We buy packing equipment by open tender for publicly run medical supply depots, where full cartons are still stacked onto pallets by hand.
We need a palletizing station: a collaborative robot arm on a lifting column, complete with base, controls and vacuum gripper.

1. Volume: 150 stations a year under a framework contract.
2. Cartons: 400 x 300 to 600 x 400 mm, up to 400 mm high and 30 kg, at six a minute.
3. Pallets: two EN 13698 pallets, 1,200 x 800 mm, one on each side. Stacks reach 2.0 m above the floor.
4. Reach from the arm's turning axis to the carton's centre: 30 kg held without time limit to 1.5 m, and 15 kg to 1.85 m.
5. The arm's foot rises by at least 500 mm and does not drop when power fails.
6. Everything on the floor fits within 2.4 x 4.0 m. The station weighs at most 550 kg.
7. It is moved by fork truck, forks 150 x 50 mm at 500 mm centres. It stands safely under load before it is fixed with M12 floor anchors.
8. Supply: single-phase 220 V, 4 kW at most; compressed air at 6 bar, G3/8.
9. Tool face to ISO 9409-1-50-4-M6, so that our other grippers fit.
10. Indoors, 5 to 40 °C, with carton dust. No cable or hose may hang outside the arm.
11. People work nearby. A stop must not throw the carton; after loss of air it is held for 4 s. A trapped person can be freed without mains. A hand under the descending foot feels at most 140 N.
12. Belts and brakes are changed on site with hand tools.
13. Bidders normally have machining, sheet-metal, welding and assembly shops, with regular suppliers of castings, forgings, mouldings, extrusions, gears, electronics and coatings.

# The design

**Where the cartons are**

1. **The corners set the reach.** With its long side pointing away from the base, a pallet puts the last 400 x 300 carton about 1.5 m from the turning axis. The links are 1,015 and 895 mm, and the wrist adds 162 mm. With 212 mm of net side offset, the gripper's axis reaches √(2,072² + 212²) = 2,083 mm. At 1.85 m there is still 0.9 m of height to either side of the shoulder.

2. **The lift stroke is 600 mm.** Carrying a 400 mm carton over a 2.0 m stack puts the pad at 2.45 m and the wrist axis at 2.84 m. With the lift down, a dead-straight arm then reaches only 1.51 m. With it up, it reaches 1.92 m.

**An arm that carries itself**

3. **Six rotary axes, all cables inside.** A four-axis arm with parallel rods keeps the gripper level with fewer motors, but its rods open and close like scissors beside people. Six closed joints avoid that.

4. **Three joint sizes.** Using the largest module throughout would add about 34 kg of reducers and motors at the wrist, more than a carton. The link masses below are estimates.

| Joint | Needed | Rated / peak |
|---|---|---|
| J1 | 145 kg m² × 3.3 rad/s² = 480 N m in a stop | 1,096 / 1,534 |
| J2 | (41.5×1.49 + 5×1.32 + 15×1.20 + 43×0.41)×9.81 = 1,020 N m at 1.5 m | 1,096 / 1,534 |
| J3 | 550 to 610 N m, forearm level | 586 / 841 |
| J4 | 41.5×0.162×9.81 = 66 N m; about 165 in a stop | 140 / 204 |

   J5 and J6 share J4's module. A size 40 reducer, rated at 586 N m, would fail at J2. J2's motor gives 0.15 N m/A × 85 A × 161 × 0.75 = 1,540 N m; its board supplies 90 A. Its brake holds 16 × 161 = 2,580 N m. The crossed rollers under J1 see about 1,350 N m of tilt standing at full stretch, against 1,487.

5. **Hollow joints.** Air, two power leads, bus and enable lead pass through 27 mm bores, or 18 mm at J4 and J5. Only air and bus go on through J6, where a rotary joint stops them twisting further on. Couplings in the mount let the arm come off as a unit.

6. **Seams that cannot slip.** Each link enters the next on a spigot held by radial screws and spring pins. J1's peak torque puts 1,534 / 0.096 / 8 = 2.0 kN on each of eight 8 mm pins. J3's seam has only four, with 841 / 0.087 / 4 = 2.4 kN on each; such a pin shears at about 21 kN. The pins take up small drilling errors, so nothing is reamed there.

**Lifting 1.8 kN**

7. **Ball screw, not counterweight.** A counterweight of about 180 kg would take the station past 550 kg. A 25 x 10 screw turns at 1,500 rpm for 250 mm/s. The 3.2 N m servo drives it through a 2:1 belt and gives about 3.4 kN.

8. **A brake beyond the belt.** The load turns the screw back with 1,800 × 0.010 × 0.9 / 2π = 2.6 N m. An 8 N m brake on the screw holds it even if the belt breaks.

9. **Mast and carriage.** Two size 25 rails stand 206 mm apart on a 250 x 100 x 6 steel tube. Arm moment and carriage offset together make 1.7 kN m; the mast leans 0.9 mrad, or 1.9 mm at full reach. The drag chain hangs inside it. The arm stands on a smooth 150 mm square column round the screw, so the roof can close round it.

10. **A soft roof.** The mount comes down to 10 mm above the roof. A 60 mm foam bumper is sunk there and reaches 43.5 mm past the mount on every side. It switches in 5 mm and has 35 mm of overtravel. Run-on is estimated at 6 mm from creep and 26 mm from full speed.

**Standing without ballast**

11. **Outriggers behind the pallets.** They move the nearest tipping line from 0.58 to 0.91 m from the turning axis. Station and carton then resist with about 470 × 9.81 × 0.91 = 4.2 kN m, before the cabinet's offset, against the arm's 1.35. Ballast for the same effect would make a station of over 700 kg.

12. **Base.** It is welded from 4 mm plate, with two fork pockets 260 mm wide and 92 mm high. Tapped bars under the deck lead the mast's bolts into the webs.

**Holding the carton and stopping**

13. **Gripper.** Sixty 22 mm cups at an assumed 60 kPa pull 1,370 N. With friction of 0.3 they hold over 300 N sideways; a 5 m/s² stop needs 150 N. Uncovered cups shut themselves.

14. **Stop first, then cut.** The controller brakes on the path; after 0.8 s the safety relay removes power and the brakes close. While a button is held, a battery releases the motor's brake on one chosen axis. The lift, so released, is wound up at a hexagon on its screw. If the screw's brake opened too, the load would sink onto the trapped person. Its current therefore passes the free third pole of a mains contactor, and the relay allows a release only with the contactors open, as the stop button leaves them. The spanner turns the screw against its own shut brake, with about 8 + 2.6 / 0.9² = 11 N m. A 30 kg carton that needs up to 0.8 s to stop can still strike someone, so scanners must stop the arm before anyone comes within its reach; their range has to be worked out from measured stops. The model has no scanners yet; they and the checks on J3 below hold up its release.

15. **Two rooms in the cabinet.** A welded bulkhead separates the switchgear from belt dust and air. The door has an all-round seal, the fan and outlet have filters.

**How it is made**

- Base, cabinet and carriage: laser-cut and bent steel with sawn bar and tube, welded and coated. Rail and block seats have stock and are milled after welding.
- Six joint housings and the forearm bend: A356 sand castings round one core, milled at their mouths. Welded, each would need a saddle-shaped seam where its branch leaves the barrel.
- Caps: PC-ABS, 900 a year in three sizes, enough for simple two-plate tools; 1.5° of draft.
- Flanges, motor cases, sockets and riser: turned 6061. The flanges are hard anodised black, as the seals' lips would wear through paint; their sizes hold after coating, and their threads stay bare.
- Rotor shafts: turned 42CrMo4, with ground journals. Output shafts: hardened, ground tube.
- Arm tubes: drawn 6061, turned at the ends, bonded and pinned.
- Mount and gripper body: milled 6061.
- Bought: reducers, motors, bearings, brakes, encoders, rails, screw, pneumatics, switchgear, bumper and cables.

**Assembly and service**

1. Weld and coat the base; add tabs, sensors and outriggers.
2. Bolt down the mast, fit the rails, then bring up the column with its screw. Add posts, motor and belt.
3. Fit chain and duct, lower the fitted-out cabinet over the lift, then fit bumper and door.
4. Build each motor module on the bench, then slide it into its housing.
5. Fit mount and riser, then the links from J1 outward, drawing the harness through before each seam closes; the pins go in before the screws.
6. Plug the harness, close the caps, fit stem and gripper, set zeros and test the brakes.

With the carriage resting on its lower buffers, the lift's belt and screw brake come out through the service panel; the brake in the lift's motor is changed with the motor. Joint brakes are reached from their caps, once board, reader and code rings are off; the rings need a puller.

**Check against the brief**

| Need | Verdict |
|---|---|
| 150 a year | To be tested: the processes suit it, capacity is not planned yet |
| Cartons, six a minute | To be tested; the grip is enough on paper, but a full cycle must first be timed against ten seconds, within the speed and power limits below |
| Two pallets, 2.0 m stacks | To be tested: the far corner is in reach at every height, the near rows need a path check |
| 30 kg at 1.5 m | To be tested: J2 has 7% in hand on estimated masses, J3 none for sure and, with a level forearm, up to 4% too little; J2's motor draws up to 1,020 / (0.15 × 161 × 0.75) = 56 A for as long as it holds, and that heat has still to be worked out |
| 15 kg at 1.85 m | To be tested for heat: it is in reach, and J2 needs about 940 of its 1,096 N m |
| 500 mm rise, no drop | Met: 600 mm, two brakes |
| 2.4 x 4.0 m | Met: 2.05 x 3.50 m over tabs and feet |
| 550 kg | Estimated 440 to 480 kg; to be weighed |
| Forks, standing, anchors | Pockets and slots fit; stability to be tested |
| 220 V, 4 kW, air | Inlets met; power limit to be tested |
| Tool face | Met: bolts, 31.5 mm bore and dowel; for grippers that centre on the rim, the 92 mm wide flange is turned down to 63 mm over its last 10 mm |
| Dust, heat, no outside leads | Leads met; dust and 40 °C to be tested |
| Stop, air loss, release, hand force | Missed for people nearby until scanners guard the arm's reach, as in item 14; about 5 s of air, under 100 N on a hand and 11 N m to wind up the lift estimated; all to be tested |
| Site service | To be tried with hand tools, above all the lift motor's way out |

The weak spots are my trade-offs. J3 has no sure margin with a level forearm. With 30 kg the controller therefore sets the lift so that the forearm slopes by at least 19°, up or down, where J3 needs at most (610 − 66) × cos 19° + 66 = 580 N m; the two poses lie 2 × 895 × sin 19° = 583 mm apart in height, so the 600 mm stroke always reaches one of them. That is only 1% under J3's rating, so the links must be weighed, and both poses checked for room over the stacks; if either fails, J3 needs a larger reducer, whose weight J2 must carry. A downward stop at 5 m/s² adds half to the standing torque: up to 920 N m at J3, past its peak of 841, and 1,540 at J2, just past its 1,534. The controller's load curve aims at 30 kg to 1.7 m and 19 kg at full stretch; by the sum above that takes J2 2 to 3% over its rating, so the curve must be lowered, and set from weighed links. J1's bearing has 9% in hand standing still, and its maker must confirm the rating. For all three, the controller holds the way down near full load to 0.7 m/s, which a stop on the path at 0.9 m/s² ends in 0.78 s. That stop adds 0.9 / 9.81 = 9%, and J1's bearing then sees 1,350 × 1.09 = 1,470 N m. A way of 2 m down takes 3.6 s of the carton's ten. The 4 kW limit means the joints cannot all give full torque at full speed together.

design.py (build123d, millimetres) builds the pieces and their assembly, and ends with product, the parts list, where each made piece names the folder of its shop programs. Its other words: bodies: what moves as one, the first standing still; joins: how the copies of a body hold; joints: a tree, each at 0 in the pose drawn; stops: copies that meet at the end of a range; couples: gears, screws, belts and cables; cables: drawn only; order: each copy with the way it comes from, and how far; show: about six seconds of the product at work; stands: false if it is held, hung or bolted down; mounted: what a wall, door or bench holds; bends: pressed aside as the other moves; yearly: how many are made in a year; spec: the ratings, loads, sizes and flows of such a product; drives: what moves each axis; tools: tool points with their payload. Part 1 of 6:

FILE: design.py
"""Palletizing station: a six-axis collaborative arm on a lifting column, with pedestal, control cabinet and base."""

import math
from functools import cache
from types import SimpleNamespace as Sizes

from build123d import *


# ---------------------------------------------------------------- arm: links and pose
RISER_TOP, UPPER_ARM, FOREARM = 1355, 1015, 895
SWING, LEAN, DROP, DOOR_OPEN = -12.5, 29, 51, 20
GAP, PLAY, BOND, EDGE = 1, 0.04, 0.1, 0.5  # running gap between links; on diameter: pilots, bonded seats; lead-in chamfer
SPIGOT_PLAY, SEAT_PLAY, PRESS, BAND_GRIP = 0.15, 0.12, 0.02, 1.2  # on diameter: between links, round a reducer, in a bearing seat, under a band
GASKET, GASKET_SET, BOARD, CLAMP = 1, 0.85, 1.6, 1.5
REGISTER, DIAPHRAGM, CLIP_PLAY, HUB_PRESS = 2, 1, 0.1, 0.04  # the motor case's spigot in the reducer, the hat's thin floor, a circlip in its groove, a code ring's H6 hub on its ground seat
TAIL_PLAY = 0.05  # round the floating tail bearing as turned; the code ring, pressed on over it, closes the seat to H7
CLIP_EYE, PIN_GRIP = 2.5, 0.08  # the pliers' holes in a circlip; a spring pin, 0.5 larger when free, is drawn this far into its holes
LEAD_ANGLE, MOTOR_ANGLE, LEAD_GAP = 150, 90, 0.6  # where the motor's cores rise past the board, where their plug stands on it, and the room between them

# The two frames of motor, brake and electronics. Heights from brake_h on are measured from the rear plate
LARGE = dict(
    frame="Large", shaft_d=55, shaft_bore=36, collar_d=62, tail_d=50, cam_pcd=45.5, cam_screw=("ISO4762", 4, 14),
    bearing="6911", bearing_d=80, bearing_w=13, shoulder_d=73, seal_w=8, nose_d=92, spring_h=1.5, spring_free=4,
    stator_d=126, stator_bore=84, magnet_bore=60, coil=8, case_d=142, case_pcd=134, case_screw=("ISO4762", 4, 16),
    plate=8, plate_spigot=3, hub_d=86, lead_d=4.2, lead_r=59, brake_d=108, brake_pcd=96, brake_screw=("ISO4762", 4, 35),
    brake_h=30, collar_h=8, set_screw=("ISO4026", 4, 8), tail=45, ring_top=52, ring_d=76, hollow_d=32, hollow_bore=27,
    posts=(55, 10, 12), post_m=4, post_flats=7, post_stud=6, board_d=146, plug_r=55, bus_r=62, motor_r=60, low_plug_r=48, way_down=(84, 10.5),
    bore_clip=(83.5, 2.5), shaft_clip=(52, 2), brake_key=(5, 3, 16), tail_bearing=Sizes(name="6806", shaft_d=30, bearing_d=42, bearing_w=7, shoulder_d=39),
    clip_lugs=(8.5, 7.2), horn=0, peak_amps=90,
    power_plug=(11.5, 11.5, 36), motor_plug=(10, 26, 22), power_pins=(12, 5.7), motor_pins=(8, 4.5), plug_amps=(120, 70), wires=dict(plus=6, minus=6, bus=5, safe=3, air=8))
SMALL = dict(
    frame="Wrist", shaft_d=35, shaft_bore=22, collar_d=40, tail_d=30, cam_pcd=28.5, cam_screw=("ISO4762", 3, 10),
    bearing="6807", bearing_d=47, bearing_w=7, shoulder_d=43.5, seal_w=5, nose_d=56, spring_h=1, spring_free=3,
    stator_d=76, stator_bore=50, magnet_bore=38, coil=5, case_d=90, case_pcd=83, case_screw=("ISO4762", 3, 12),
    plate=5, plate_spigot=2, hub_d=52, lead_d=2.3, lead_r=35.5, brake_d=64, brake_pcd=57, brake_screw=("ISO4762", 3, 22),
    brake_h=18, collar_h=6, set_screw=("ISO4026", 3, 6), tail=29, ring_top=33, ring_d=46, hollow_d=21, hollow_bore=18,
    posts=(35, 8, 12), post_m=3, post_flats=5.5, post_stud=5, board_d=94, plug_r=39, bus_r=40, motor_r=39, low_plug_r=30, way_down=(54.5, 9.5),
    bore_clip=(49.5, 1.75), shaft_clip=(33, 1.5), brake_key=(4, 2.5, 12), tail_bearing=Sizes(name="6704", shaft_d=20, bearing_d=27, bearing_w=4, shoulder_d=25.5),
    clip_walls=(4, 3.25), horn=5, peak_amps=24,
    power_plug=(6.5, 6.5, 28), motor_plug=(6, 14, 18), power_pins=(7, 3.6), motor_pins=(4, 2.1), plug_amps=(50, 20), wires=dict(plus=3.6, minus=3.6, bus=4, safe=2.5, air=8))


def joint_size(**given):
    """One size of joint. z runs from the housing's output face toward the cap, x along the branch."""
    j = Sizes(**given)
    j.seat_z = j.hat_z + j.case_flange
    j.shaft_z = j.cam_z[2]
    j.nose_z = j.cam_z[3] + 2
    j.front_z = j.hat_z - j.bearing_w + j.bearing_in
    j.floor_z = j.seat_z + j.floor
    j.stack_z = j.floor_z + j.coil + j.coil // 4
    j.stack_end = j.stack_z + j.stack
    j.rear_z = j.stack_end + j.coil // 2 + 1
    j.case_end = j.stack_end + j.coil + 2 * j.plate_spigot
    j.back_z = j.case_end + j.plate
    j.reader_z = j.back_z + j.posts[0]
    j.board_z = j.reader_z + BOARD + j.posts[1]
    j.clamp_z = j.board_z + BOARD + j.posts[2]
    j.hollow_z = j.out_z - j.web + 2
    j.band_d = j.branch_d - 2 * j.band_t
    j.register_d = j.race_d + 4
    j.notch_r = j.lead_r - j.lead_d / 2 - 1.5
    j.notch_w = 4 * (j.lead_d + LEAD_GAP) + 2
    j.diaphragm_z = j.hat_z - REGISTER - 0.5 - DIAPHRAGM
    j.journal_end = j.rear_z + j.bearing_w + 1
    j.tail_end = j.back_z + j.tail
    j.hollow_end = j.back_z + j.ring_top + j.horn
    j.tail_bearing_z = j.tail_end - j.tail_bearing.bearing_w
    j.tail_seal_z = j.tail_bearing_z - 1 - j.tail_bearing.bearing_w
    return j


# rated and peak are the stock reducers' limits for average and for repeated torque. The size 50's crossed rollers, on a 170 circle, bear 1487 N m of tilt; J1 carries 1350 at full stretch.
# The motors are wound for 0.15, 0.135 and 0.12 N m/A, and reach their joints' speeds on 44 V. At 75% in the gear, peak torque takes 85 A in J1 and J2, 52 A in J3 and 22.5 A in the wrist.
SHOULDER = joint_size(
    name="Shoulder", d=224, length=250, lobe=38, lobe_r=100, lobe_z=108, branch_d=210, branch_z=108, branch=158, rim=8,
    cap_h=18, cap_r=9, cap_inset=13, grooves=7, groove_x=4, groove_pitch=14, band_w=18, cap_screw=("ISO4762", 4, 16),
    wall=6, cap_wall=3, band_t=2, spigot_d=192, cup_d=168, ring_n=12, ring_screw=("ISO10642", 6, 16), web=14,
    gear="size 50, 160:1", gear_d=214, gear_pcd=200, gear_n=12, gear_screw=("ISO4762", 8, 70), race_d=170, spline_bore=138,
    out_z=7, gear_z=16, hat_z=66, cam_z=(15, 20, 26, 39), out_pcd=154, out_screw=("ISO4762", 8, 30), lip_d=200,
    case_flange=6, bearing_in=0, seat_bore=184, seat_h=16, stack=50, watts=2000, gear_grams=9600, motor_grams=(2900, 850),
    floor=0, ring_row=10, ring_pin=(8, 16), ring_pins=(0, 1, 3, 5, 6, 8, 9, 11),
    ratio=161, rated=1096, peak=1534, brake=16, **LARGE)
ELBOW = joint_size(
    name="Elbow", d=196, length=232, lobe=34, lobe_r=92, lobe_z=100, branch_d=192, branch_z=100, branch=156, rim=8,
    cap_h=18, cap_r=9, cap_inset=12, grooves=7, groove_x=4, groove_pitch=13, band_w=18, cap_screw=("ISO4762", 4, 16),
    wall=5, cap_wall=3, band_t=2, spigot_d=174, cup_d=150, ring_n=10, ring_screw=("ISO10642", 6, 16), web=14,
    gear="size 40, 160:1", gear_d=170, gear_pcd=158, gear_n=12, gear_screw=("ISO4762", 6, 60), race_d=132, spline_bore=104,
    out_z=7, gear_z=14, hat_z=58, cam_z=(15, 20, 26, 35), out_pcd=118, out_screw=("ISO4762", 8, 30), lip_d=156,
    case_flange=5, bearing_in=3, seat_bore=144, seat_h=13, stack=32, watts=1300, gear_grams=5400, motor_grams=(1950, 550),
    floor=3, ring_row=10, ring_pin=(8, 16), ring_pins=(0, 3, 5, 7),
    ratio=161, rated=586, peak=841, brake=8, **LARGE)
WRIST = joint_size(
    name="Wrist", d=132, length=162, lobe=-34, lobe_r=60, lobe_z=20, branch_d=128, branch_z=78, branch=80, rim=3,
    cap_h=16, cap_r=7, cap_inset=10, grooves=0, groove_x=0, groove_pitch=0, band_w=12, cap_screw=("ISO4762", 3, 12),
    wall=4, cap_wall=2.5, band_t=1.5, spigot_d=116, cup_d=100, ring_n=8, ring_screw=("ISO10642", 4, 12), web=8,
    gear="size 25, 100:1", gear_d=110, gear_pcd=102, gear_n=8, gear_screw=("ISO4762", 4, 40), race_d=87, spline_bore=64,
    out_z=4, gear_z=9, hat_z=38, cam_z=(8, 13, 17, 23), out_pcd=77, out_screw=("ISO4762", 4, 16), lip_d=98,
    case_flange=4, bearing_in=1, seat_bore=92, seat_h=9, stack=23, watts=500, gear_grams=1310, motor_grams=(480, 130),
    floor=1, ring_row=6, ring_pin=(4, 10), ring_pins=(0, 3, 5),
    ratio=101, rated=140, peak=204, brake=2.5, **SMALL)
CAP_ANGLES, CAP_DRAFT, CAP_SEAT, GROOVE_W, GROOVE_DEPTH = (124, 45), 1.5, 4, 5, 1  # screws on the barrel's and the lobe's arc
LOBE_DRAFT, BLEND = 1.2, 2.5  # draft under the wrist's lobe, and the castings' fillets
GEAR_WALL = 5  # the least wall round a reducer's bore, where it passes the branch
RIM_STEP = 2  # from a barrel down to the rim of its output flange
LOW_ANGLES, LOW_LEADS = dict(brake=270, reader=335, winding=180), dict(brake=2.5, reader=1.2, winding=1.5)  # the small plugs on the board, and their leads
PLUG_ANGLES = dict(power=(158, 300), bus=(203, 40))  # toward the hollow shaft, toward the branch
SIGNAL_PLUG, LOW_PLUG, BRAKE_PLUG = (5, 8, 10), (3.5, 8, 6), (3.5, 5, 6)  # the brake's 48 V socket is too narrow for the other leads
SPREADER_X, SPREADER_Y, SPREADER_T, FILLER = (-26, 38), 17, 8, 2  # leads the heat of a large bridge into the housing's wall
SWIVEL_D, SWIVEL_H, SWIVEL_NECK, SWIVEL_GRIP = 30, 29.5, 7, 8  # the rotary joint on J6's clamp plate
DOG_W, DOG_DEPTH, DOG_PLAY = 5, 4, 0.1  # the slot across the horn of a wrist's output shaft, which takes that joint's two dogs round
UNION, FUSE, SEAL_PRESS, LIP_GRIP = (13, 37), (28, 10, 20), 0.3, 0.6  # air union, fuse holder; on diameter: a seal in its seat and on its shaft

BEND_Z, BEND_BRANCH = 116, 118  # the forearm's elbow casting
UPPER_TUBE, FORE_TUBE, TUBE_WALL, TUBE_SKIM, TUBE_PIN, TUBE_PIN_IN = 132, 108, 4, 1, (8, 12), 15  # wall, turned ends and pins
SOCKETS = dict(  # rim and collar outside the branch
    shoulder=Sizes(j=SHOULDER, tube=UPPER_TUBE, rim=10, collar_d=184, top=22, sleeve=44, pins=2),
    elbow=Sizes(j=ELBOW, tube=UPPER_TUBE, rim=6, collar_d=176, top=16, sleeve=48, pins=2),
    forearm=Sizes(j=ELBOW, tube=FORE_TUBE, rim=12, collar_d=150, top=26, sleeve=48, pins=2),
    wrist=Sizes(j=WRIST, tube=FORE_TUBE, rim=22, collar_d=120, top=30, sleeve=0, pins=4))
SLEEVE_WALL, SLEEVE_LIP = 8, 3
COLLAR_R = 4  # the rounded edge of each socket's collar

# ---------------------------------------------------------------- tool
TOOL_STEPS = ((130, 18), (122, 34), (92, 44), (63, 54))  # diameter, depth under the housing; the last is the rim on which some grippers centre
TOOL_PCD, TOOL_PILOT, TOOL_DOWEL, TOOL_SCREW = 50, 31.5, (6, 12), ("ISO7380", 6, 20)  # ISO 9409-1-50-4-M6
TOOL_ROOM, TOOL_PLUG, TOOL_SOCKET = 48, (8, 18), (5, 4, 0.5)  # the pilot bore's depth; the lead's plug, and the M5 socket on the vacuum switch: diameter, length, pitch
STEM_D, STEM_FLANGE, STEM_FLANGE_H, STEM_LENGTH = 38, 66, 8, 204
STEM_BORE, STEM_PCD, STEM_IN, STEM_SCREW, STEM_RING = 16, 27, 4, ("ISO4762", 5, 20), (35, 1.5)
GRIP_L, GRIP_W, GRIP_H, GRIP_PLATE, PAD_H = 440, 280, 29, 2, 20
GRIP_RIM, GRIP_TOP, GRIP_BOSS, GRIP_RIB, GRIP_LANE, GRIP_R = 10, 3, 12, 4, 80, 10
CUP_GRID, CUP_D, VALVE_D, KEY_WAY_D, GRIP_SCREW = (40, 42, 10, 6), 22, 6, 6, ("ISO10642", 3, 10)
EJECTOR, EJECTOR_X, EXHAUST_D, SWITCH, SWITCH_X, TOP_SCREW = (120, 50, 23), 115, 16, (40, 24, 22), -175, ("ISO7380", 4, 10)
VENT_D, VENT_RING, EXHAUST_RING, RING_GROOVE = 5, (6, 1.5), (18, 1.5), (2, 1.15)  # the switch's way to the open air; face seals and their groove
PORT_DOWN, SOCKET_DOWN, COLLET, COLLET_Y, SLACK_R, SLACK_X = 16, 11, (13, 6), 17, 26, -105  # the ejector's push-in port, the switch's socket, and the tube's service loop

# ---------------------------------------------------------------- base
BASE_X0, WING_X, BASE_X1, BASE_Y, WING_Y, BASE_H = -935, -630, 925, 375, 735, 155
POCKET_X0, POCKET_X1, POCKET_H = 117, 377, 92
PLATE = 4
WALL_H = BASE_H - PLATE
BEAM, BEAM_WALL, BEAM_Z, BEAM_IN, BEAM_OUT = 100, 4, 99, 340, 1690
BEAM_X = BASE_X0 + PLATE + BEAM / 2
BEAM_HOLES, BEAM_SCREW = [410 + 100 * k for k in range(7)], ("ISO7380", 10, 20)
RIVET_NUT, RIVET_HEAD = (13, 18), 16  # M10, countersunk
BEAM_PLAY, BEAM_STOP_Y, BEAM_STOP = 3, 355, ("ISO4762", 10, 16)  # beside the tube in its guides; the screw that meets the inner guide
FOOT_T, FOOT_R, FOOT_TOE, FOOT_PITCH, FOOT_SCREW, PLUG_T, BEAM_PAD = 8, 12, 62, 74, ("ISO10642", 8, 16), 10, 40
TAB_W, TAB_H, TAB_T, TAB_L, TAB_TOE, TAB_PITCH, TAB_ROWS, TAB_SCREW = 80, 68, 33, 95, 8, 44, (18, 40), ("ISO4762", 8, 40)
ANCHOR_SLOT = (30, 14)  # for M12 floor anchors
SENSOR_X, SENSOR_Z, SENSOR_PITCH, SENSOR_SCREW = -441, 73, (40, 90), ("ISO7380", 4, 8)
WINDOW_X, WINDOW_D, SENSOR_D, SENSOR_ENDS = WING_X + 50, 14, 12, (-50, 3)  # looks at the corner block of an EN 13698 pallet
WAY_X, WAY_Y, WAY_Z, WAY_D = -295, 60, 123, 20  # cable holes in deck and webs
BAR_W, BAR_Y, BOLT_X, BASE_BOLT = 20, 110, (-260, -90, 95), ("ISO4762", 12, 40)  # tapped bars under the lift

# ---------------------------------------------------------------- lift, all inside the pedestal
STROKE, LEAD = 600, 10
SOLE_X, SOLE_Y, SOLE_T = (-280, 220), 138, 20
SOLE_Z = BASE_H + SOLE_T
MAST, MAST_WALL, MAST_FACE, MAST_TOP = (100, 250), 6, -138, 1160
SKIM, SPOT_FACE = 3, 2  # milled off after welding: the seats of the rail blocks; those of the drive's posts and of the ball nut
MAST_X = MAST_FACE - MAST[0] / 2
RAIL_Y, RAIL_Z, RAIL_PITCH, RAIL_SCREW = 103, 190, 60, ("ISO4762", 6, 20)
RAIL_STOCK, RAIL_SEAT, RAIL_SHOULDER = (30, 15), 11, (6, 3)  # the flat bar as it is welded on; milled from it, the rail's seat and the shoulder that the rail is pushed against
RAIL, BLOCK, BLOCK_PITCH, BLOCK_Z = (22, 23), (40, 48, 84), 35, (260, 510)  # size 25 profile rail
RAIL_X, RAIL_L, RAIL_BAR_IN = MAST_FACE + RAIL_SEAT, MAST_TOP - RAIL_Z, RAIL[1] / 2 + RAIL_SHOULDER[0]
COLUMN, COLUMN_WALL, COLUMN_Z, HEAD_T, END_PROUD = 150, 6, 314, 19, 9  # the head is let into the tube, for a fillet weld as thick as its wall
NUT_SEAT_Z, NUT_SEAT_D, NUT_PLATE_T = 355, 70, 15  # the tube reaches past its nut plate, over the screw's support
SLIDE_T, SLIDE_Y, SLIDE_TOP, SLIDE_NOTCH, SEAT_Y = 15, 135, 552, (120, 70), 75
SLIDE_X = RAIL_X + BLOCK[0] - SKIM
BUFFER_D, BUFFER_H, BUFFER_Y, STOP, STRIKER, OVERRUN = 30, 20, 38, (48, 110, 25), (35, 110, 20), 4  # steel meets steel when the buffers have given by the overrun
STOP_BAR = (2 * (RAIL_Y - RAIL_BAR_IN), 12, STOP[2])
STOP_Z = SLIDE_TOP - SLIDE_NOTCH[1] + STROKE + BUFFER_H
END_SWITCH_Y, END_SWITCH_GAP, TRIP, SWITCH_WAY_Z = 68, 2, 3, (230, 1110)  # the switches see the slide plate this far from its stops
END_SWITCH_Z = (SOLE_Z + BUFFER_H + TRIP, SLIDE_TOP + STROKE - TRIP)
PULLEY_Z, PULLEY_H, BELT_W, BELT_PITCH, TEETH, MOTOR_X = 204, 22, 15, 5, (48, 24), 159  # HTD 500-5M-15, on the free lower ends of screw and motor
DRIVE_Z, DRIVE_T, DRIVE_POSTS, DRIVE_RIM, POST_SCREW = 291, 15, (100, 176), 16, ("ISO4762", 10, 150)
POST_D, POST_BORE, POST_TRACK = 22, 12, 40
MOTOR_Z, MOTOR_T, MOTOR_POSTS, MOTOR_POST_SCREW = 227, 10, ((104, 60), (204, 60)), ("ISO4762", 10, 80)
SERVO, SERVO_L, SERVO_PILOT, SERVO_PCD, SERVO_SHAFT, SERVO_SHAFT_L, SERVO_FLANGE = 80, 175, 70, 90, 19, 35, 10
SERVO_SLIDE, SERVO_BOLT, SERVO_PLUG, SERVO_PLUGS = (-12, 3), ("ISO4762", 6, 30), (22, 16), dict(motor=115, encoder=155)  # slid in by 8, the belt passes a pulley's flange
KEYS = ((5, 3, 16), (6, 3.5, 16))  # DIN 6885: width, depth in the shaft, length
SUPPORT_D, SUPPORT_PILOT, SUPPORT_SQUARE, SUPPORT_ROUND, SUPPORT_FLANGE, SUPPORT_PCD, SUPPORT_NUT, SUPPORT_SCREW = 57, 30, 68, 85, 22, 70, (34, 12), ("ISO4762", 6, 25)  # FK20 support unit
JOURNAL_D, JOURNAL_Z, SCREW_END, SCREW_HEX = 20, 262, 17, (14, 8)  # the hexagon takes a ratchet spanner, to wind the lift by hand
CATCH_D, CATCH_PCD, CATCH_H, CATCH_SCREW = 108, 96, 28, ("ISO4762", 5, 35)  # the brake on the screw itself, between its support and its pulley
CATCH_POST = Sizes(posts=(35,), post_m=5, post_flats=8, post_stud=8)
CATCH_Z = DRIVE_Z - CATCH_POST.posts[0] - CATCH_H
CATCH_KEY_Z = CATCH_Z + (CATCH_H - PULLEY_H) / 2
SCREW_D, SCREW_TOP, NUT_D, NUT_FLANGE, NUT_PCD, NUT_L, NUT_COLLAR, NUT_FLATS, NUT_SCREW = 25, 1040, 40, 62, 51, 85, 12, 48, ("ISO4762", 6, 25)  # SFU2510
CHAIN, CHAIN_X, CHAIN_R, CHAIN_LOOP, CHAIN_FIXED, CHAIN_SCREW = (50, 26), -198, 75, 500, 1000, ("ISO7380", 5, 16)
MAST_WAY_Z, MAST_WAY_D = 1045, 56
DUCT, DUCT_WALL, DUCT_Z, DUCT_LAP, DUCT_SCREW = (60, 40), 3, (537, 1260), 20, ("ISO7380", 5, 16)  # carries the leads from the chain through the roof

# ---------------------------------------------------------------- mount
MOUNT_X, MOUNT_Y, MOUNT_Z, MOUNT_H, MOUNT_WINDOW, MOUNT_EYE = (-270, 110), 110, 1240, 62, (110, 30), (-112, 25)
MOUNT_WALL, MOUNT_ROOF, MOUNT_ROOM, MOUNT_DUCT, GLAND_Y = 12, 10, -74, 26, -85
RISER_FLOOR, RISER_PILOT, RISER_BORE, RISER_PCD, RISER_BOLTS, RISER_BOLT = 14, 60, 48, 114, 6, ("ISO4762", 12, 90)
RISER_H = RISER_TOP - MOUNT_Z - MOUNT_H
RISER_DOWEL, DUCT_Y = (8, 24), MOUNT_Y - MOUNT_WALL - DUCT[1] / 2
FOOT_BAR, FOOT_BAR_AT, FOOT_BAR_SCREW = (124, 10, 32), (-150, 8), ("ISO4762", 4, 40)  # under the mount's roof: carries the couplings at which the arm is unplugged
COUPLER_D, COUPLER_COLLAR, COUPLER_ENDS, COUPLER_PITCH, COUPLER_DOWN, COUPLERS = 12, (15, 4), (-26, 16), 20, 18, ("air", "plus", "minus", "bus", "safe")  # M12 x 1

# ---------------------------------------------------------------- pedestal and cabinet
CAB_X0, CAB_SEAM, CAB_X1, CAB_Y, CAB_TOP, CAB_R, SLOPE = -333, 146, 890, 180, 1230, 30, 263
SHEET, BEND_R, PLINTH_T, PLINTH_OUT, PLINTH_IN = 1.5, 1.5, 5, 25, 36
CAB_Z = BASE_H + PLINTH_T
CAB_H = CAB_TOP - CAB_Z
PLINTH_HOLES, PLINTH_SCREW = [(x, CAB_Y + 14) for x in (-250, 200, 870)], ("ISO10642", 6, 16)  # flush in the rim and painted over
ROOF_GAP, MAT_GAP, MAT_T, MAT_MARGIN, MAT_LEAD = 3, 1, 60, 45, (120, 102)  # round column and duct; the soft switching mat is sunk in the roof, and reaches a hand's thickness past the mount
BULKHEAD_X, PLINTH_BAR, ENTRY, ENTRY_RIM = 232, (224, 260), (112, 36), 6  # the wall between lift and switchgear; its openings are those of a 24-pole industrial connector
ENTRIES = {  # y, z, pitch, and the cables that pass, with their diameters
    "Power entry": (100, 500, 18, dict(brake=4, encoder=5, motor=7, bus=5, plus=6, minus=6)),
    "Signal entry": (108, 750, 12, dict(low_end=3, high_end=3, safe=3, mat=4, pressure=4, valve=4, near_pallet=4, far_pallet=4))}
TANK_Y, TANK_Z, TANK_OFF, TANK_D, TANK_HEAD, TANK_FOOT, TANK_EAR, TANK_SCREW = -100, (560, 930), 80, 130, (40, 50), (110, 4), 30, ("ISO4762", 6, 12)  # the air reservoir hangs upright on the lift's side
GAUGE, GAUGE_NECK, COCK, COCK_NECK, DRAIN_Z = (40, 24), (9.73, 8, 0.907), (22, 45), (13.16, 10, 1.337), 268  # necks G1/8 and G1/4: diameter, length, pitch; the front port at which it drains
AIR_VALVE = (0, 880, 40, 90, 60)  # beside the reservoir: y, z, width, height, depth
PANEL_X, PANEL_Z, PANEL_GAP, STRIP_W, PANEL_IN, PANEL_ROWS, PANEL_SCREW = -104, (195, 1195), 1, 48, 13, (300, 695, 1090), ("ISO7380", 4, 6)
DOOR_X, DOOR_W, DOOR_Z, DOOR_CUT, DOOR_D, DOOR_GAP = 266, 580, (201, 1186), 245, 15, 3
HINGE_X, HINGE_Z, HINGE, HINGE_HOLES, HINGE_SCREW = DOOR_X - DOOR_GAP / 2, (324, 993), (28, 5, 60), (19, 18), ("ISO10642", 5, 12)
LOCK_X, LOCK_Z, LOCK_D, LOCK_HEAD, LOCK_CAM, LOCK_FLATS = 535, (295, 768), 19, 28, 46, 16
INTERLOCK, INTERLOCK_AT, INTERLOCK_PITCH, INTERLOCK_STUD, ACTUATOR_H = (13, 36, 8), (-7.5, 330), 22, (3, 12), 13  # on the door keeper
INTERLOCK_REACH = 24  # the switch's face stands this far from its studs, clear of the keeper's steel
KEEPER_OUT, DOOR_SEAL, SEAL_IN, SEAL_HINGE = 8, (8, 18), 3, 23  # from the door's edge: the keeper's wall; the foam strip, and how far inside it lies, all round and beside the hinges' nuts
NAMEPLATE, NAMEPLATE_AT = (140, 36, 1), (252, 870)
PORT_Y, PORT_D, PORTS = 115, 12, {-1: (268, 316, 375, 460, 525, 590), 1: (180, 216, 268, 316, 375, 450)}
AIR_Y, AIR_Z, AIR_BODY, AIR_X, AIR_SCREW = (40, -22), 620, 62, -368, ("ISO4762", 5, 10)
LAMP_X, LAMP_Y, LAMP_D, LAMP_BASE, PANEL_HOLE = 453, 120, 55, 25, 22
SCREEN, SCREEN_DOWN, STOP_DOWN, BUTTON_Y, SCREEN_SCREW = (150, 204), 150, 300, (-70, 70, 125), ("ISO7380", 3, 10)  # on the slope
INLET_Z, MAIN_SWITCH_Z, FAN_Z, OUTLET_Z, FAN, FAN_PITCH, FAN_SCREW, VENT = 260, 860, 400, 730, 120, 105, ("ISO7380", 4, 20), (100, 5, 10)
GRILLE, FILTER = (125, 10), (112, 94, 8)  # over the fan and over the outlet
BACK_X, BACK_Z, BACK_T, BACK_OFF, BACK_SCREW, GEAR_SCREW = (300, 830), (230, 930), 4, 12, ("ISO7380", 5, 10), ("ISO7380", 4, 6)
BACK_Y = CAB_Y - BACK_OFF - BACK_T
DIN_X, DIN_Z, DIN_L = 560, 850, 520  # EN 60715 rail, 35 x 7.5
CLIPPED = {  # x, width, height, depth, grams, what is bought
    "Terminal block": (337, 72, 56, 48, 180, "terminal block, 12 ways, 76 A"),
    "PLC": (435, 120, 90, 75, 400, "PLC 24 V with 16 inputs, 12 outputs and fieldbus"),
    "Logic supply": (519, 46, 125, 114, 900, "power supply 220 V to 24 V 15 A"),
    "Logic breaker": (561, 36, 85, 70, 240, "circuit breaker C4, two poles"),
    "Enable fuse": (588, 12, 70, 60, 30, "fuse terminal 60 V with fuse T 2.5 A"),
    "Safety relay": (620, 45, 100, 112, 320, "configurable safety relay 24 V with five two-channel inputs, monitored reset, and six instant or delayed safety contacts"),
    "Lift breaker": (655, 18, 85, 70, 130, "circuit breaker C10, one pole and neutral"),
    "Contactor": (690, 45, 80, 86, 350, "contactor 25 A, three poles, coil 24 V"),
    "Second contactor": (745, 45, 80, 86, 350, "contactor 25 A, three poles, coil 24 V"),
    "Breaker": (795, 36, 85, 70, 240, "circuit breaker C20, two poles")}
SCREWED = {  # x, z, width, height, depth, grams, what is bought
    "Controller": (410, 620, 200, 130, 70, 1800, "robot controller 24 V 40 W with CAN FD, 120 ohm bus termination and Ethernet"),
    "Lift drive": (610, 620, 60, 160, 150, 1300, "servo drive 220 V 1 kW with safe torque off, safe direction and brake output"),
    "Shunt": (760, 620, 100, 160, 60, 1200, "braking chopper 54 V with resistor 300 W"),
    "Arm supply": (670, 370, 280, 178, 64, 4000, "power supply 220 V to 48 V 62 A, 3000 W"),
    "Link contactor": (485, 420, 60, 60, 60, 450, "DC contactor 48 V 150 A, coil 24 V, with mirror contact and soft start"),
    "Earth bar": (450, 320, 50, 24, 16, 120, "earth terminal bar, brass, six ways of 10 mm2"),
    "Enable supply": (556, 620, 36, 130, 100, 500, "isolated DC converter 24 V to 48 V 3 A"),
    "Buffer battery": (360, 370, 100, 140, 110, 3300, "DC uninterruptible supply 24 V 15 A with fused lead battery 3.2 A h")}
EARTH_M, EARTH_STUD, WELD_STUD, EARTH_WASHER, EARTH_LUG, DECK_EARTH, BACK_EARTH = 6, 15, 10, 0.7, 2, (480, 20), (400, 195)
LUG = 14  # the lugs by which these are screwed on

# ---------------------------------------------------------------- ways of drawing
PITCH = {3: 0.5, 4: 0.7, 5: 0.8, 6: 1, 8: 1.25, 10: 1.5, 12: 1.75, 20: 2.5}
CLEAR = {3: 3.4, 4: 4.5, 5: 5.5, 6: 6.6, 8: 9, 10: 11, 12: 13.5}
HEAD_D = {3: 5.5, 4: 7, 5: 8.5, 6: 10, 8: 13, 10: 16, 12: 18}
BUTTON_D = {3: 5.7, 4: 7.6, 5: 9.5, 6: 10.5, 8: 14, 10: 17.5}
CLINCH = {3: (4.2, 6.3, 1.5), 4: (5.4, 7.9, 2), 6: (8.7, 11, 4)}  # self-clinching nuts: hole, body, height
KEY = {3: 2.5, 4: 3, 5: 4, 6: 5, 8: 6, 10: 8, 12: 10}
SUNK, RING_SINK, OVER = 2.24, 0.5, 0.2  # ISO 10642 head per diameter; how deep the heads lie in a round wall; holes start clear of it
LOW, HIGH = (Align.CENTER, Align.CENTER, Align.MIN), (Align.CENTER, Align.CENTER, Align.MAX)
FLIP, SIDES, CUT = Rot(180, 0, 0), (-1, 1), Mode.SUBTRACT


def frame(origin, z, x):
    return Plane(origin=origin, x_dir=x, z_dir=z).location


def up(z):
    return Pos(0, 0, z)


def polar(r, angle, z=0):
    return Vector(r * math.cos(math.radians(angle)), r * math.sin(math.radians(angle)), z)


def circle_of(pcd, count, z=0, first=0, way=1):
    """Places on a bolt circle, looking up or down."""
    return [Pos(polar(pcd / 2, first + 360 * k / count, z)) * (Rot() if way > 0 else FLIP) for k in range(count)]


def around(r, count, z, first=None):
    """Places round a cylinder, looking outward."""
    angles = [(180 / count if first is None else first) + 360 * k / count for k in range(count)]
    return [frame(polar(r, a, z), polar(1, a), (0, 0, 1)) for a in angles]


def corners(dx, dy, z=0):
    return [Pos(sx * dx / 2, sy * dy / 2, z) for sx in SIDES for sy in SIDES]


def within(places, spots):
    return [place * spot for place in places for spot in spots]


def broken(outline, edge=EDGE, keep=None):
    """An anticlockwise (radius, z) outline with its square outside corners chamfered, but for one that is kept."""
    points, out = [Vector(*p) for p in outline], []
    for a, b, c in zip(points[-1:] + points, points, points[1:] + points[:1]):
        u, v = (b - a).normalized(), (c - b).normalized()
        size = min(edge, 0.3 * (b - a).length, 0.3 * (c - b).length)
        out += [b - u * size, b + v * size] if u.cross(v).Z > 0.99 and b.X > 0 and size >= 0.2 and (b.X, b.Y) != keep else [b]
    return [(round(p.X, 3), round(p.Y, 3)) for p in out]


def steps(*rows):
    """The (radius, z) points of cylinders that follow each other: (diameter, from, to), ..."""
    return [(d / 2, z) for d, z0, z1 in rows for z in (z0, z1)]


def half_section(outline):
    with BuildSketch(Plane.XZ) as section:
        Polygon(*outline, align=None)
    return section.sketch


def turned(outline, *holes):
    """A round piece from its half section and its holes."""
    with BuildPart() as piece:
        revolve(half_section(outline), Axis.Z)
        drill(*holes)
    return piece.part


def ring(d, bore, h, edge=EDGE):
    return broken(steps((d, 0, h), (bore, h, 0)), edge)


def disc(d, z0, z1, at=Pos(), mode=Mode.ADD):
    with Locations(at * up(z0)):
        Cylinder(d / 2, z1 - z0, align=LOW, mode=mode)


def block(xs, ys, zs, mode=Mode.ADD):
    with Locations((min(xs), min(ys), min(zs))):
        Box(max(xs) - min(xs), max(ys) - min(ys), max(zs) - min(zs), align=Align.MIN, mode=mode)


def both(half):
    return -half, half


def holes(spots, d, depth, tap=False, blind=False, ream=False, bore=None, sink=0, pitch=None):
    """Like holes; each spot lies on the face and looks out of it. bore: a counterbore's diameter and depth."""
    return Sizes(spots=list(spots), d=d, depth=depth, tap=tap, blind=blind, ream=ream, bore=bore, sink=sink, pitch=pitch or PITCH.get(d))


def tapped(spots, screw, depth, blind=True):
    return holes(spots, screw[1], depth, tap=True, blind=blind)


def clear(spots, screw, depth, bore=0):
    m = screw[1]
    return holes(spots, CLEAR[m], depth, bore=(HEAD_D[m] + 1, bore) if bore else None, sink=SUNK * m * (screw[0] == "ISO10642"))


def pilot(h):
    """The diameter and the full depth to which a hole is drilled first."""
    if h.tap:
        return round((h.d - h.pitch) * 10 + 0.01) / 10, h.depth + 3 * h.pitch * h.blind
    return (h.d - 0.2, h.depth + 0.5 * h.blind) if h.ream else (h.d, h.depth)


def drill(*sets):
    for h in sets:
        r, (core, end) = h.d / 2, pilot(h)
        mouth = [(h.bore[0] / 2, OVER), (h.bore[0] / 2, -h.bore[1]), (r, -h.bore[1])] if h.bore else [(h.sink / 2 + OVER, OVER), (r, r - h.sink / 2)] if h.sink else [(r, OVER)]
        floor = [(core / 2, -h.depth), (core / 2, -end), (0, -end - 0.3 * core)] if h.blind else [(0, -h.depth)]
        tool = Solid.revolve(Face(Wire.make_polygon([(x, 0, z) for x, z in [(0, OVER), *mouth, (r, -h.depth), *floor]])), 360, Axis.Z)
        with Locations(*h.spots):
            add(tool, mode=CUT)


def strip(line, thickness, radius):
    """The section of bent sheet whose middle follows the line; radius: inside its bends."""
    with BuildSketch() as section:
        with BuildLine():
            FilletPolyline(*line, radius=radius + thickness / 2)
        trace(line_width=thickness)
    return section.sketch


# ---------------------------------------------------------------- standard parts
@cache
def make_screw(screw):
    standard, m, length = screw
    tip = min(0.12 * m, 0.6)
    shank = [(0, -length), (m / 2 - tip, -length), (m / 2, tip - length)]
    if standard == "ISO4762":
        head = [(m / 2, 0), (HEAD_D[m] / 2, 0), (HEAD_D[m] / 2, 0.9 * m), (0.45 * HEAD_D[m], m), (0, m)]
    elif standard == "ISO7380":
        head = [(m / 2, 0), (BUTTON_D[m] / 2, 0), (BUTTON_D[m] / 2, 0.08 * m), (0.4 * BUTTON_D[m], 0.34 * m), (0.24 * BUTTON_D[m], 0.55 * m), (0, 0.55 * m)]
    elif standard == "ISO10642":
        head = [(m / 2, (1 - SUNK) * m / 2), (SUNK * m / 2, 0), (0, 0)]
    else:
        head = [(m / 2, 0), (0, 0)]
    with BuildPart() as piece:
        revolve(half_section(shank + head), Axis.Z)
        with BuildSketch(Plane.XY.offset(head[-1][1])):
            RegularPolygon((KEY[m] if standard == "ISO4762" else 0.5 * m if standard == "ISO4026" else 0.62 * m) / 2, 6, major_radius=False)
        extrude(amount=-0.45 * m, mode=CUT)
    return piece.part


def make_nut(m, flats, h, insert=0):
    """insert: the height of the collar that holds a locking ring."""
    with BuildPart() as piece:
        with BuildSketch():
            RegularPolygon(flats / 2, 6, major_radius=False)
        extrude(amount=h)
        disc(0.94 * flats, 0, h + insert)
        disc(m, 0, h + insert, mode=CUT)
    return piece.part


def clinch_nut(m):
    hole, body, h = CLINCH[m]
    return turned(steps((hole, -0.9, 0), (body, 0, h), (m, h, -0.9)))


def make_rivet_nut():
    d, length = RIVET_NUT
    return turned([*steps((d, -length, (d - RIVET_HEAD) / 2)), (RIVET_HEAD / 2, 0), *steps((BEAM_SCREW[1], 0, -length))])


def parallel_key(size):
    """DIN 6885 A, standing on the floor of its seat; size: width, depth in the shaft, length."""
    width, _, length = size
    with BuildSketch() as outline:
        SlotOverall(length, width)
    return flat(outline.sketch, width)


def circlip(groove, t, lug):
    """DIN 471 on a shaft or, with a negative lug, DIN 472 in a bore: a band that narrows toward its two eyes."""
    widest, narrowest, eye_r = 0.75 * lug, 0.45 * lug, groove / 2 + 0.6 * lug
    edges = sorted([(groove / 2, 0), ((groove + widest + narrowest) / 2, (narrowest - widest) / 2)], reverse=True)
    eyes = [polar(eye_r, s * math.degrees(0.8 * abs(lug) / eye_r)) for s in SIDES]
    with BuildSketch() as outline:
        for (r, x), mode in zip(edges, (Mode.ADD, CUT)):
            with Locations((x, 0)):
                Circle(r, mode=mode)
        panel((0, groove), both(abs(lug) / 2), CUT)
        with Locations(*eyes):
            Circle(0.4 * abs(lug))
        pierce(eyes, CLIP_EYE)
    return flat(outline.sketch, t)


def spiral_ring(groove, t, wall):
    """Two turns of flat wire, without eyes, for the same grooves; a negative wall lies in a bore."""
    with BuildPart() as piece:
        revolve(half_section(ring(*sorted((groove, groove + 2 * wall), reverse=True), t, 0)), Axis.Z)
        for zs in ((0, t / 4), (3 * t / 4, t)):
            block((0, groove), both(abs(wall)), zs, CUT)
    return piece.part


def o_ring(size):
    with BuildPart() as piece:
        Torus(sum(size) / 2, size[1] / 2)
    return piece.part


def make_standoff():
    return turned(ring(STANDOFF_D, BACK_SCREW[1], BACK_OFF, 0))


def spring_pin(size):
    """ISO 8752. It gives to the tenth by which two drilled holes miss each other, and leaves no play."""
    d, length = size
    with BuildPart() as piece:
        revolve(half_section(ring(d + PIN_GRIP, 0.62 * d, length)), Axis.Z)
        block((0, d), both(d / 20), (0, length), CUT)
    return piece.part


def make_dowel(d, length):
    return turned(broken(steps((d, 0, length), (0, length, 0)), d / 10))


# ---------------------------------------------------------------- joint housings and caps
def egg(j, inset=0):
    """The outline of a cap: the barrel and the lobe with their tangents."""
    big, small, lobe = j.d / 2 - inset, j.lobe_r - inset, Vector(abs(j.lobe), 0)
    angle = math.degrees(math.acos((big - small) / lobe.X))
    with BuildSketch() as outline:
        with BuildLine():
            ThreePointArc(polar(big, angle), (-big, 0), polar(big, -angle))
            Line(polar(big, -angle), lobe + polar(small, -angle))
            ThreePointArc(lobe + polar(small, -angle), lobe + (small, 0), lobe + polar(small, angle))
            Line(lobe + polar(small, angle), polar(big, angle))
        make_face()
    return Rot(0, 0, 180 * (j.lobe < 0)) * outline.sketch


def cap_spots(j):
    """The four cap screws; each place's x points to the wall."""
    turn = 0 if j.lobe > 0 else 180
    arcs = zip((0, j.lobe), (j.d / 2, j.lobe_r), CAP_ANGLES)
    return [Pos(x, 0) * Rot(0, 0, turn + s * a) * Pos(r - j.cap_inset, 0) for x, r, a in arcs for s in SIDES]


def cap_lugs(j):
    width = 3 * j.cap_screw[1]
    with BuildSketch() as lugs:
        with Locations(*cap_spots(j)):
            Circle(width / 2)
            Rectangle(j.cap_inset - j.wall / 2, width, align=(Align.MIN, Align.CENTER))
    return lugs.sketch


def branch_end(j, length=None, z=None):
    """The mouth of a branch, looking out of it."""
    return frame((length or j.branch, 0, z or j.branch_z), (1, 0, 0), (0, 0, 1))


def under_lobe(j, inset):
    """The room under a lobe that overhangs the barrel; its roof slopes away from the parting."""
    z, r, rise = j.lobe_z + inset, j.d / 2 - inset, j.d * math.tan(math.radians(LOBE_DRAFT))
    with BuildPart() as room:
        with BuildSketch(Plane.YZ):
            Polygon((-j.d, z + rise), (0, z), (j.d, z + rise), (j.d, -1), (-j.d, -1), align=None)
        extrude(amount=j.d, both=True)
        with BuildSketch():
            Circle(r)
            panel((r * (j.d / 2 - j.lobe_r) / j.lobe, j.d), both(j.d))
        extrude(amount=j.length, both=True, mode=CUT)
    return room.part


def branched(barrel, mouth, d, blend):
    """A barrel with its branch."""
    with BuildPart() as tee:
        add(barrel)
        disc(d, -mouth.position.X, 0, mouth)
        if blend:
            fillet([e for e in tee.edges() if e.geom_type not in (GeomType.LINE, GeomType.CIRCLE) and e.center().X > 0], blend)
    return tee.part


def housing_skin(j, inset=0):
    """The outer form of a housing or, with an inset, the room in it."""
    with BuildPart() as lobed:
        extrude(egg(j, inset), j.length, dir=(0, 0, 1))
        if j.lobe < 0:
            add(under_lobe(j, inset), mode=CUT)
    with BuildPart() as plain:
        disc(j.d - 2 * inset, 0, j.length)
    top, foot = [branched(barrel.part, branch_end(j), j.branch_d - 2 * inset, 0 if inset else BLEND) for barrel in (lobed, plain)]
    level = Plane.XY.offset(j.lobe_z)
    return top if j.lobe < 0 else Part() + top.split(level, Keep.TOP) + foot.split(level, Keep.BOTTOM)


def cut_collar(j, mouth, d):
    """Takes the thick ring behind a mouth out of a room; it runs out into the wall."""
    r, wall = j.spigot_d / 2, d / 2 - j.wall + 1
    outline = [(0, 0), (0, -j.band_w), (r, -j.band_w), (wall, r - wall - j.band_w), (wall, 0)]
    revolve(mouth * half_section(outline), Axis(mouth.position, Plane(mouth).z_dir), mode=CUT)


def housing_room(j):
    """The cored room: the seat of the reducer, the collar of the branch and the bosses of the cap stand in it."""
    inner, r, z = housing_skin(j, j.wall), j.d / 2 - j.wall, j.seat_z + j.seat_h
    outer, top = max(r + 1, j.gear_d / 2 + GEAR_WALL), z + BLEND + 1
    ledge = [(outer, top)] if outer > r + 1 else []
    with BuildPart() as room:
        add(inner)
        revolve(half_section([(0, 0), (outer, 0), *ledge, (r + 1, top), (r - BLEND, z), (0, z)]), Axis.Z, mode=CUT)
        cut_collar(j, branch_end(j), j.branch_d)
        extrude(Plane.XY.offset(j.length) * cap_lugs(j), 5 * j.cap_screw[1], dir=(0, 0, -1), mode=CUT)
    return room.part


def housing_bores(j):
    """Seal seat, reducer seat and the way for the motor: diameter, depth."""
    return (j.gear_d + 2, j.out_z), (j.gear_d + SEAT_PLAY, j.seat_z), (j.seat_bore, j.seat_z + j.seat_h)


def ring_holes(j, mouth):
    m = j.ring_screw[1]
    return holes(within([mouth], around(j.band_d / 2, j.ring_n, -j.ring_row)), CLEAR[m], (j.band_d - j.spigot_d) / 2 + 1, sink=SUNK * m + 2 * RING_SINK)


def ring_pin_spots(j, d, shoulder=0):
    """Between the screws, in a pattern that fits one way only. The pins clock a seam and carry its shear, so that it cannot slip"""
    spots = around(d / 2, j.ring_n, shoulder - j.ring_row, 0)
    return [spots[k] for k in j.ring_pins]


def ring_pin_holes(j, mouth):
    return holes(within([mouth], ring_pin_spots(j, j.band_d)), j.ring_pin[0], (j.band_d - j.spigot_d) / 2 + 1)


def mouth_cuts(j, mouth):
    """Every branch ends alike: a bore for the next piece's spigot, and a step for the band."""
    bore = [(0, 0), (0, -j.band_w - 0.5), (j.spigot_d / 2, -j.band_w - 0.5), (j.spigot_d / 2, -EDGE), (j.spigot_d / 2 + EDGE, 0)]
    for outline in (bore, steps((j.band_d, 0, -j.band_w), (j.d + 2, -j.band_w, 0))):
        revolve(mouth * half_section(outline), Axis(mouth.position, Plane(mouth).z_dir), mode=CUT)


def housing_holes(j):
    return (tapped(circle_of(j.gear_pcd, j.gear_n, j.seat_z, 180 / j.gear_n, -1), j.gear_screw, j.seat_h + BLEND, blind=False),
            tapped(within([up(j.length)], cap_spots(j)), j.cap_screw, 3 * j.cap_screw[1]), ring_holes(j, branch_end(j)), ring_pin_holes(j, branch_end(j)))


def housing(j):
    (seal, lip), (gear, seat), (way, end) = housing_bores(j)
    with BuildPart() as piece:
        add(housing_skin(j))
        add(housing_room(j), mode=CUT)
        revolve(half_section([(0, 0), (seal / 2 + EDGE, 0), (seal / 2, EDGE), (seal / 2, lip), *steps((gear, lip, seat), (way, seat, end + 1)), (0, end + 1)]), Axis.Z, mode=CUT)
        mouth_cuts(j, branch_end(j))
        drill(*housing_holes(j))
    return piece.part


def make_shoulder_housing():
    return housing(SHOULDER)


def make_elbow_housing():
    return housing(ELBOW)


def make_wrist_housing():
    return housing(WRIST)


def bend_mouths():
    return FLIP, branch_end(ELBOW, BEND_BRANCH, BEND_Z)


def bend_skin(inset=0):
    r = ELBOW.d / 2 - inset
    with BuildPart() as skin:
        with BuildSketch(Plane.XZ):
            with BuildLine():
                Polyline((0, BEND_Z + r), (0, 0), (-r, 0), (-r, BEND_Z))
                RadiusArc((-r, BEND_Z), (0, BEND_Z + r), r)
            make_face()
        revolve(axis=Axis.Z)
    return branched(skin.part, bend_mouths()[1], ELBOW.branch_d - 2 * inset, 0 if inset else BLEND)


def bend_room():
    with BuildPart() as room:
        add(bend_skin(ELBOW.wall))
        for mouth, d in zip(bend_mouths(), (ELBOW.d, ELBOW.branch_d)):
            cut_collar(ELBOW, mouth, d)
    return room.part


def make_forearm_bend():
    with BuildPart() as piece:
        add(bend_skin())
        add(bend_room(), mode=CUT)
        for mouth in bend_mouths():
            mouth_cuts(ELBOW, mouth)
            drill(ring_holes(ELBOW, mouth), ring_pin_holes(ELBOW, mouth))
    return piece.part


def cap_dome(j, inset=0):
    with BuildPart() as dome:
        extrude(egg(j, inset), j.cap_h - inset, dir=(0, 0, 1), taper=CAP_DRAFT)
        fillet(dome.edges().group_by(Axis.Z)[-1], j.cap_r - inset)
    return dome.part

def cap_room(j):
    """The hollow of a cap, with the posts round its screw wells."""
    well = (HEAD_D[j.cap_screw[1]] + 0.6) / 2
    with BuildPart() as room:
        add(cap_dome(j, j.cap_wall))
        with Locations(*cap_spots(j)):
            Cone(well + 1.8, well + 1.8 + j.cap_h * math.tan(math.radians(CAP_DRAFT)), j.cap_h, align=LOW, mode=CUT)
    return room.part


def cap_face(j):
    """The outside of a cap, with its grooves and screw wells."""
    m, lean = j.cap_screw[1], math.tan(math.radians(CAP_DRAFT))
    well = (HEAD_D[m] + 0.6) / 2
    with BuildPart() as face:
        add(cap_dome(j))
        if j.grooves:
            with BuildSketch(Plane.XZ):
                with Locations(*[(j.groove_x + k * j.groove_pitch, j.cap_h) for k in range(j.grooves)]):
                    Trapezoid(GROOVE_W + 2 * GROOVE_DEPTH, 2 * GROOVE_DEPTH, 45, rotation=180)
            extrude(amount=j.d, both=True, mode=CUT)
        with Locations(*cap_spots(j)):
            Cone(CLEAR[m] / 2, CLEAR[m] / 2 + CAP_SEAT * lean, CAP_SEAT, align=LOW, mode=CUT)
            with Locations(up(CAP_SEAT)):
                Cone(well, well + j.cap_h * lean, j.cap_h, align=LOW, mode=CUT)
    return face.part


def cap(j):
    with BuildPart() as piece:
        add(cap_face(j))
        add(cap_room(j), mode=CUT)
    return piece.part


def make_shoulder_cap():
    return cap(SHOULDER)


def make_elbow_cap():
    return cap(ELBOW)


def make_wrist_cap():
    return cap(WRIST)


def gasket(j):
    with BuildPart() as piece:
        with BuildSketch():
            add(egg(j, 0.3))
            add(egg(j, j.wall), mode=CUT)
            add(cap_lugs(j))
            with Locations(*cap_spots(j)):
                Circle(CLEAR[j.cap_screw[1]] / 2, mode=CUT)
        extrude(amount=GASKET, dir=(0, 0, 1))
    return piece.part


def make_shoulder_gasket():
    return gasket(SHOULDER)


def make_elbow_gasket():
    return gasket(ELBOW)


def make_wrist_gasket():
    return gasket(WRIST)


def band(j):
    return turned(ring(j.branch_d, j.band_d - BAND_GRIP, j.band_w - 0.4, 0))


def make_shoulder_band():
    return band(SHOULDER)


def make_elbow_band():
    return band(ELBOW)


def make_wrist_band():
    return band(WRIST)


# ---------------------------------------------------------------- turned pieces of a joint
def flange_front(j):
    """From the rim inward: the seal's track, the face on the reducer, its pilot and the seat of the output shaft."""
    pilot_top = j.out_z + 2.5
    return [*steps((j.lip_d, -GAP, j.out_z), (j.spline_bore - PLAY, j.out_z, pilot_top), (j.hollow_d + PLAY, pilot_top, j.hollow_z))]


def flange_outline(j):
    """The rim flares where the barrel is wider than the branch, and so covers the seal."""
    shoulder, floor, rim_d = -GAP - j.rim, j.out_z - j.web, j.d - 2 * RIM_STEP
    end = shoulder - j.band_w + 0.5
    rim = [(j.branch_d / 2, shoulder), *steps((rim_d, -GAP - RIM_STEP, -GAP))] if rim_d > j.branch_d else steps((rim_d, shoulder, -GAP))
    return broken([*steps((j.spigot_d - SPIGOT_PLAY, end, shoulder)), *rim, *flange_front(j), *steps((j.hollow_bore, j.hollow_z, floor), (j.cup_d, floor, end))])


def out_spots(j, z):
    return circle_of(j.out_pcd, j.gear_n, z, 180 / j.gear_n, -1)


def spigot_holes(j, shoulder, blind=False):
    """A pin stands on the floor of its hole, and the band covers its head."""
    depth = (j.spigot_d - j.cup_d) / 2 + (not blind)
    pin_in = j.ring_pin[1] + RING_SINK - (j.band_d - j.spigot_d) / 2
    return (tapped(around(j.spigot_d / 2, j.ring_n, shoulder - j.ring_row), j.ring_screw, depth, blind),
            holes(ring_pin_spots(j, j.spigot_d, shoulder), j.ring_pin[0], pin_in, blind=True))


def flange_holes(j):
    return clear(out_spots(j, j.out_z - j.web), j.out_screw, j.web), *spigot_holes(j, -GAP - j.rim)


def make_shoulder_flange():
    return turned(flange_outline(SHOULDER), *flange_holes(SHOULDER))


def make_elbow_flange():
    return turned(flange_outline(ELBOW), *flange_holes(ELBOW))


def make_wrist_flange():
    return turned(flange_outline(WRIST), *flange_holes(WRIST))


def case_outline(j):
    """The spigot centres the motor, and with it the wave generator, in the reducer."""
    seal_end, register_z = j.nose_z + j.seal_w, j.hat_z - REGISTER
    outside = steps((j.nose_d, j.nose_z, register_z), (j.register_d - PRESS, register_z, j.hat_z), (j.gear_d - PLAY, j.hat_z, j.seat_z), (j.case_d, j.seat_z, j.case_end))
    inside = steps((j.stator_d + PLAY, j.case_end, j.stack_z), (j.stator_d - 4, j.stack_z, j.floor_z), (j.bearing_d - PRESS, j.floor_z, j.front_z), (j.shoulder_d, j.front_z, seal_end), (j.bearing_d, seal_end, j.nose_z))
    return broken(outside + inside)


def case_groove(j):
    """For the DIN 472 circlip behind the front bearing: diameter, from, to."""
    z = j.front_z + j.bearing_w
    return j.bore_clip[0], z, z + j.bore_clip[1] + CLIP_PLAY


def gear_spots(j, z):
    return circle_of(j.gear_pcd, j.gear_n, z, 180 / j.gear_n, -1)


def case_holes(j):
    return clear(gear_spots(j, j.hat_z), j.gear_screw, j.case_flange), tapped(circle_of(j.case_pcd, 3, j.case_end, 60), j.case_screw, j.case_screw[2] - j.plate + 1.5)


def motor_case(j):
    with BuildPart() as piece:
        revolve(half_section(case_outline(j)), Axis.Z)
        disc(*case_groove(j), mode=CUT)
        drill(*case_holes(j))
    return piece.part


def make_shoulder_motor_case():
    return motor_case(SHOULDER)


def make_elbow_motor_case():
    return motor_case(ELBOW)


def make_wrist_motor_case():
    return motor_case(WRIST)


def shaft_outline(j):
    """The bore at the tail takes the seal and the bearing of the output shaft."""
    collar, journal = j.front_z + j.bearing_w, j.shaft_d + 0.01  # k5
    return broken(steps((journal, j.shaft_z, collar), (j.collar_d, collar, j.stack_z), (j.magnet_bore - BOND, j.stack_z, j.rear_z), (journal, j.rear_z, j.journal_end), (j.tail_d - PLAY, j.journal_end, j.tail_end),
                        (j.tail_bearing.bearing_d + TAIL_PLAY, j.tail_end, j.tail_seal_z), (j.shaft_bore, j.tail_seal_z, j.shaft_z)))


def shaft_groove(j):
    """For the DIN 471 circlip ahead of the front bearing: diameter, from, to."""
    return j.shaft_clip[0], j.front_z - j.shaft_clip[1] - CLIP_PLAY, j.front_z


def brake_key_spot(j):
    _, depth, length = j.brake_key
    return frame((j.tail_d / 2 - depth, 0, j.back_z + 2 + length / 2), (1, 0, 0), (0, 0, 1))


def cam_spots(j, z):
    return circle_of(j.cam_pcd, 4, z, 45, -1)


def shaft_holes(j):
    return (tapped(cam_spots(j, j.shaft_z), j.cam_screw, j.cam_screw[2] - j.cam_z[2] + j.cam_z[1] + 1.5),)


def rotor_shaft(j):
    key, (floor, z0, z1) = parallel_key(j.brake_key), shaft_groove(j)
    with BuildPart() as piece:
        revolve(half_section(shaft_outline(j)), Axis.Z)
        revolve(half_section(steps((j.collar_d, z0, z1), (floor, z1, z0))), Axis.Z, mode=CUT)
        with Locations(brake_key_spot(j)):
            add(key, mode=CUT)
        drill(*shaft_holes(j))
    return piece.part


def make_shoulder_rotor_shaft():
    return rotor_shaft(SHOULDER)


def make_elbow_rotor_shaft():
    return rotor_shaft(ELBOW)


def make_wrist_rotor_shaft():
    return rotor_shaft(WRIST)


def hollow_outline(j):
    """Hardened and ground tube: the seal runs on its skin, and bearing and code ring sit against the step."""
    step, end = j.tail_bearing_z - j.hollow_z, j.hollow_end - j.hollow_z
    return broken(steps((j.hollow_d, 0, step), (j.tail_bearing.shaft_d, step, end), (j.hollow_bore, end, 0)))


def make_shoulder_output_shaft():
    return turned(hollow_outline(SHOULDER))


def make_elbow_output_shaft():
    return turned(hollow_outline(ELBOW))


def dog_slot():
    with BuildSketch() as slot:
        SlotCenterToCenter(WRIST.hollow_d + DOG_W, DOG_W)
    return slot.sketch
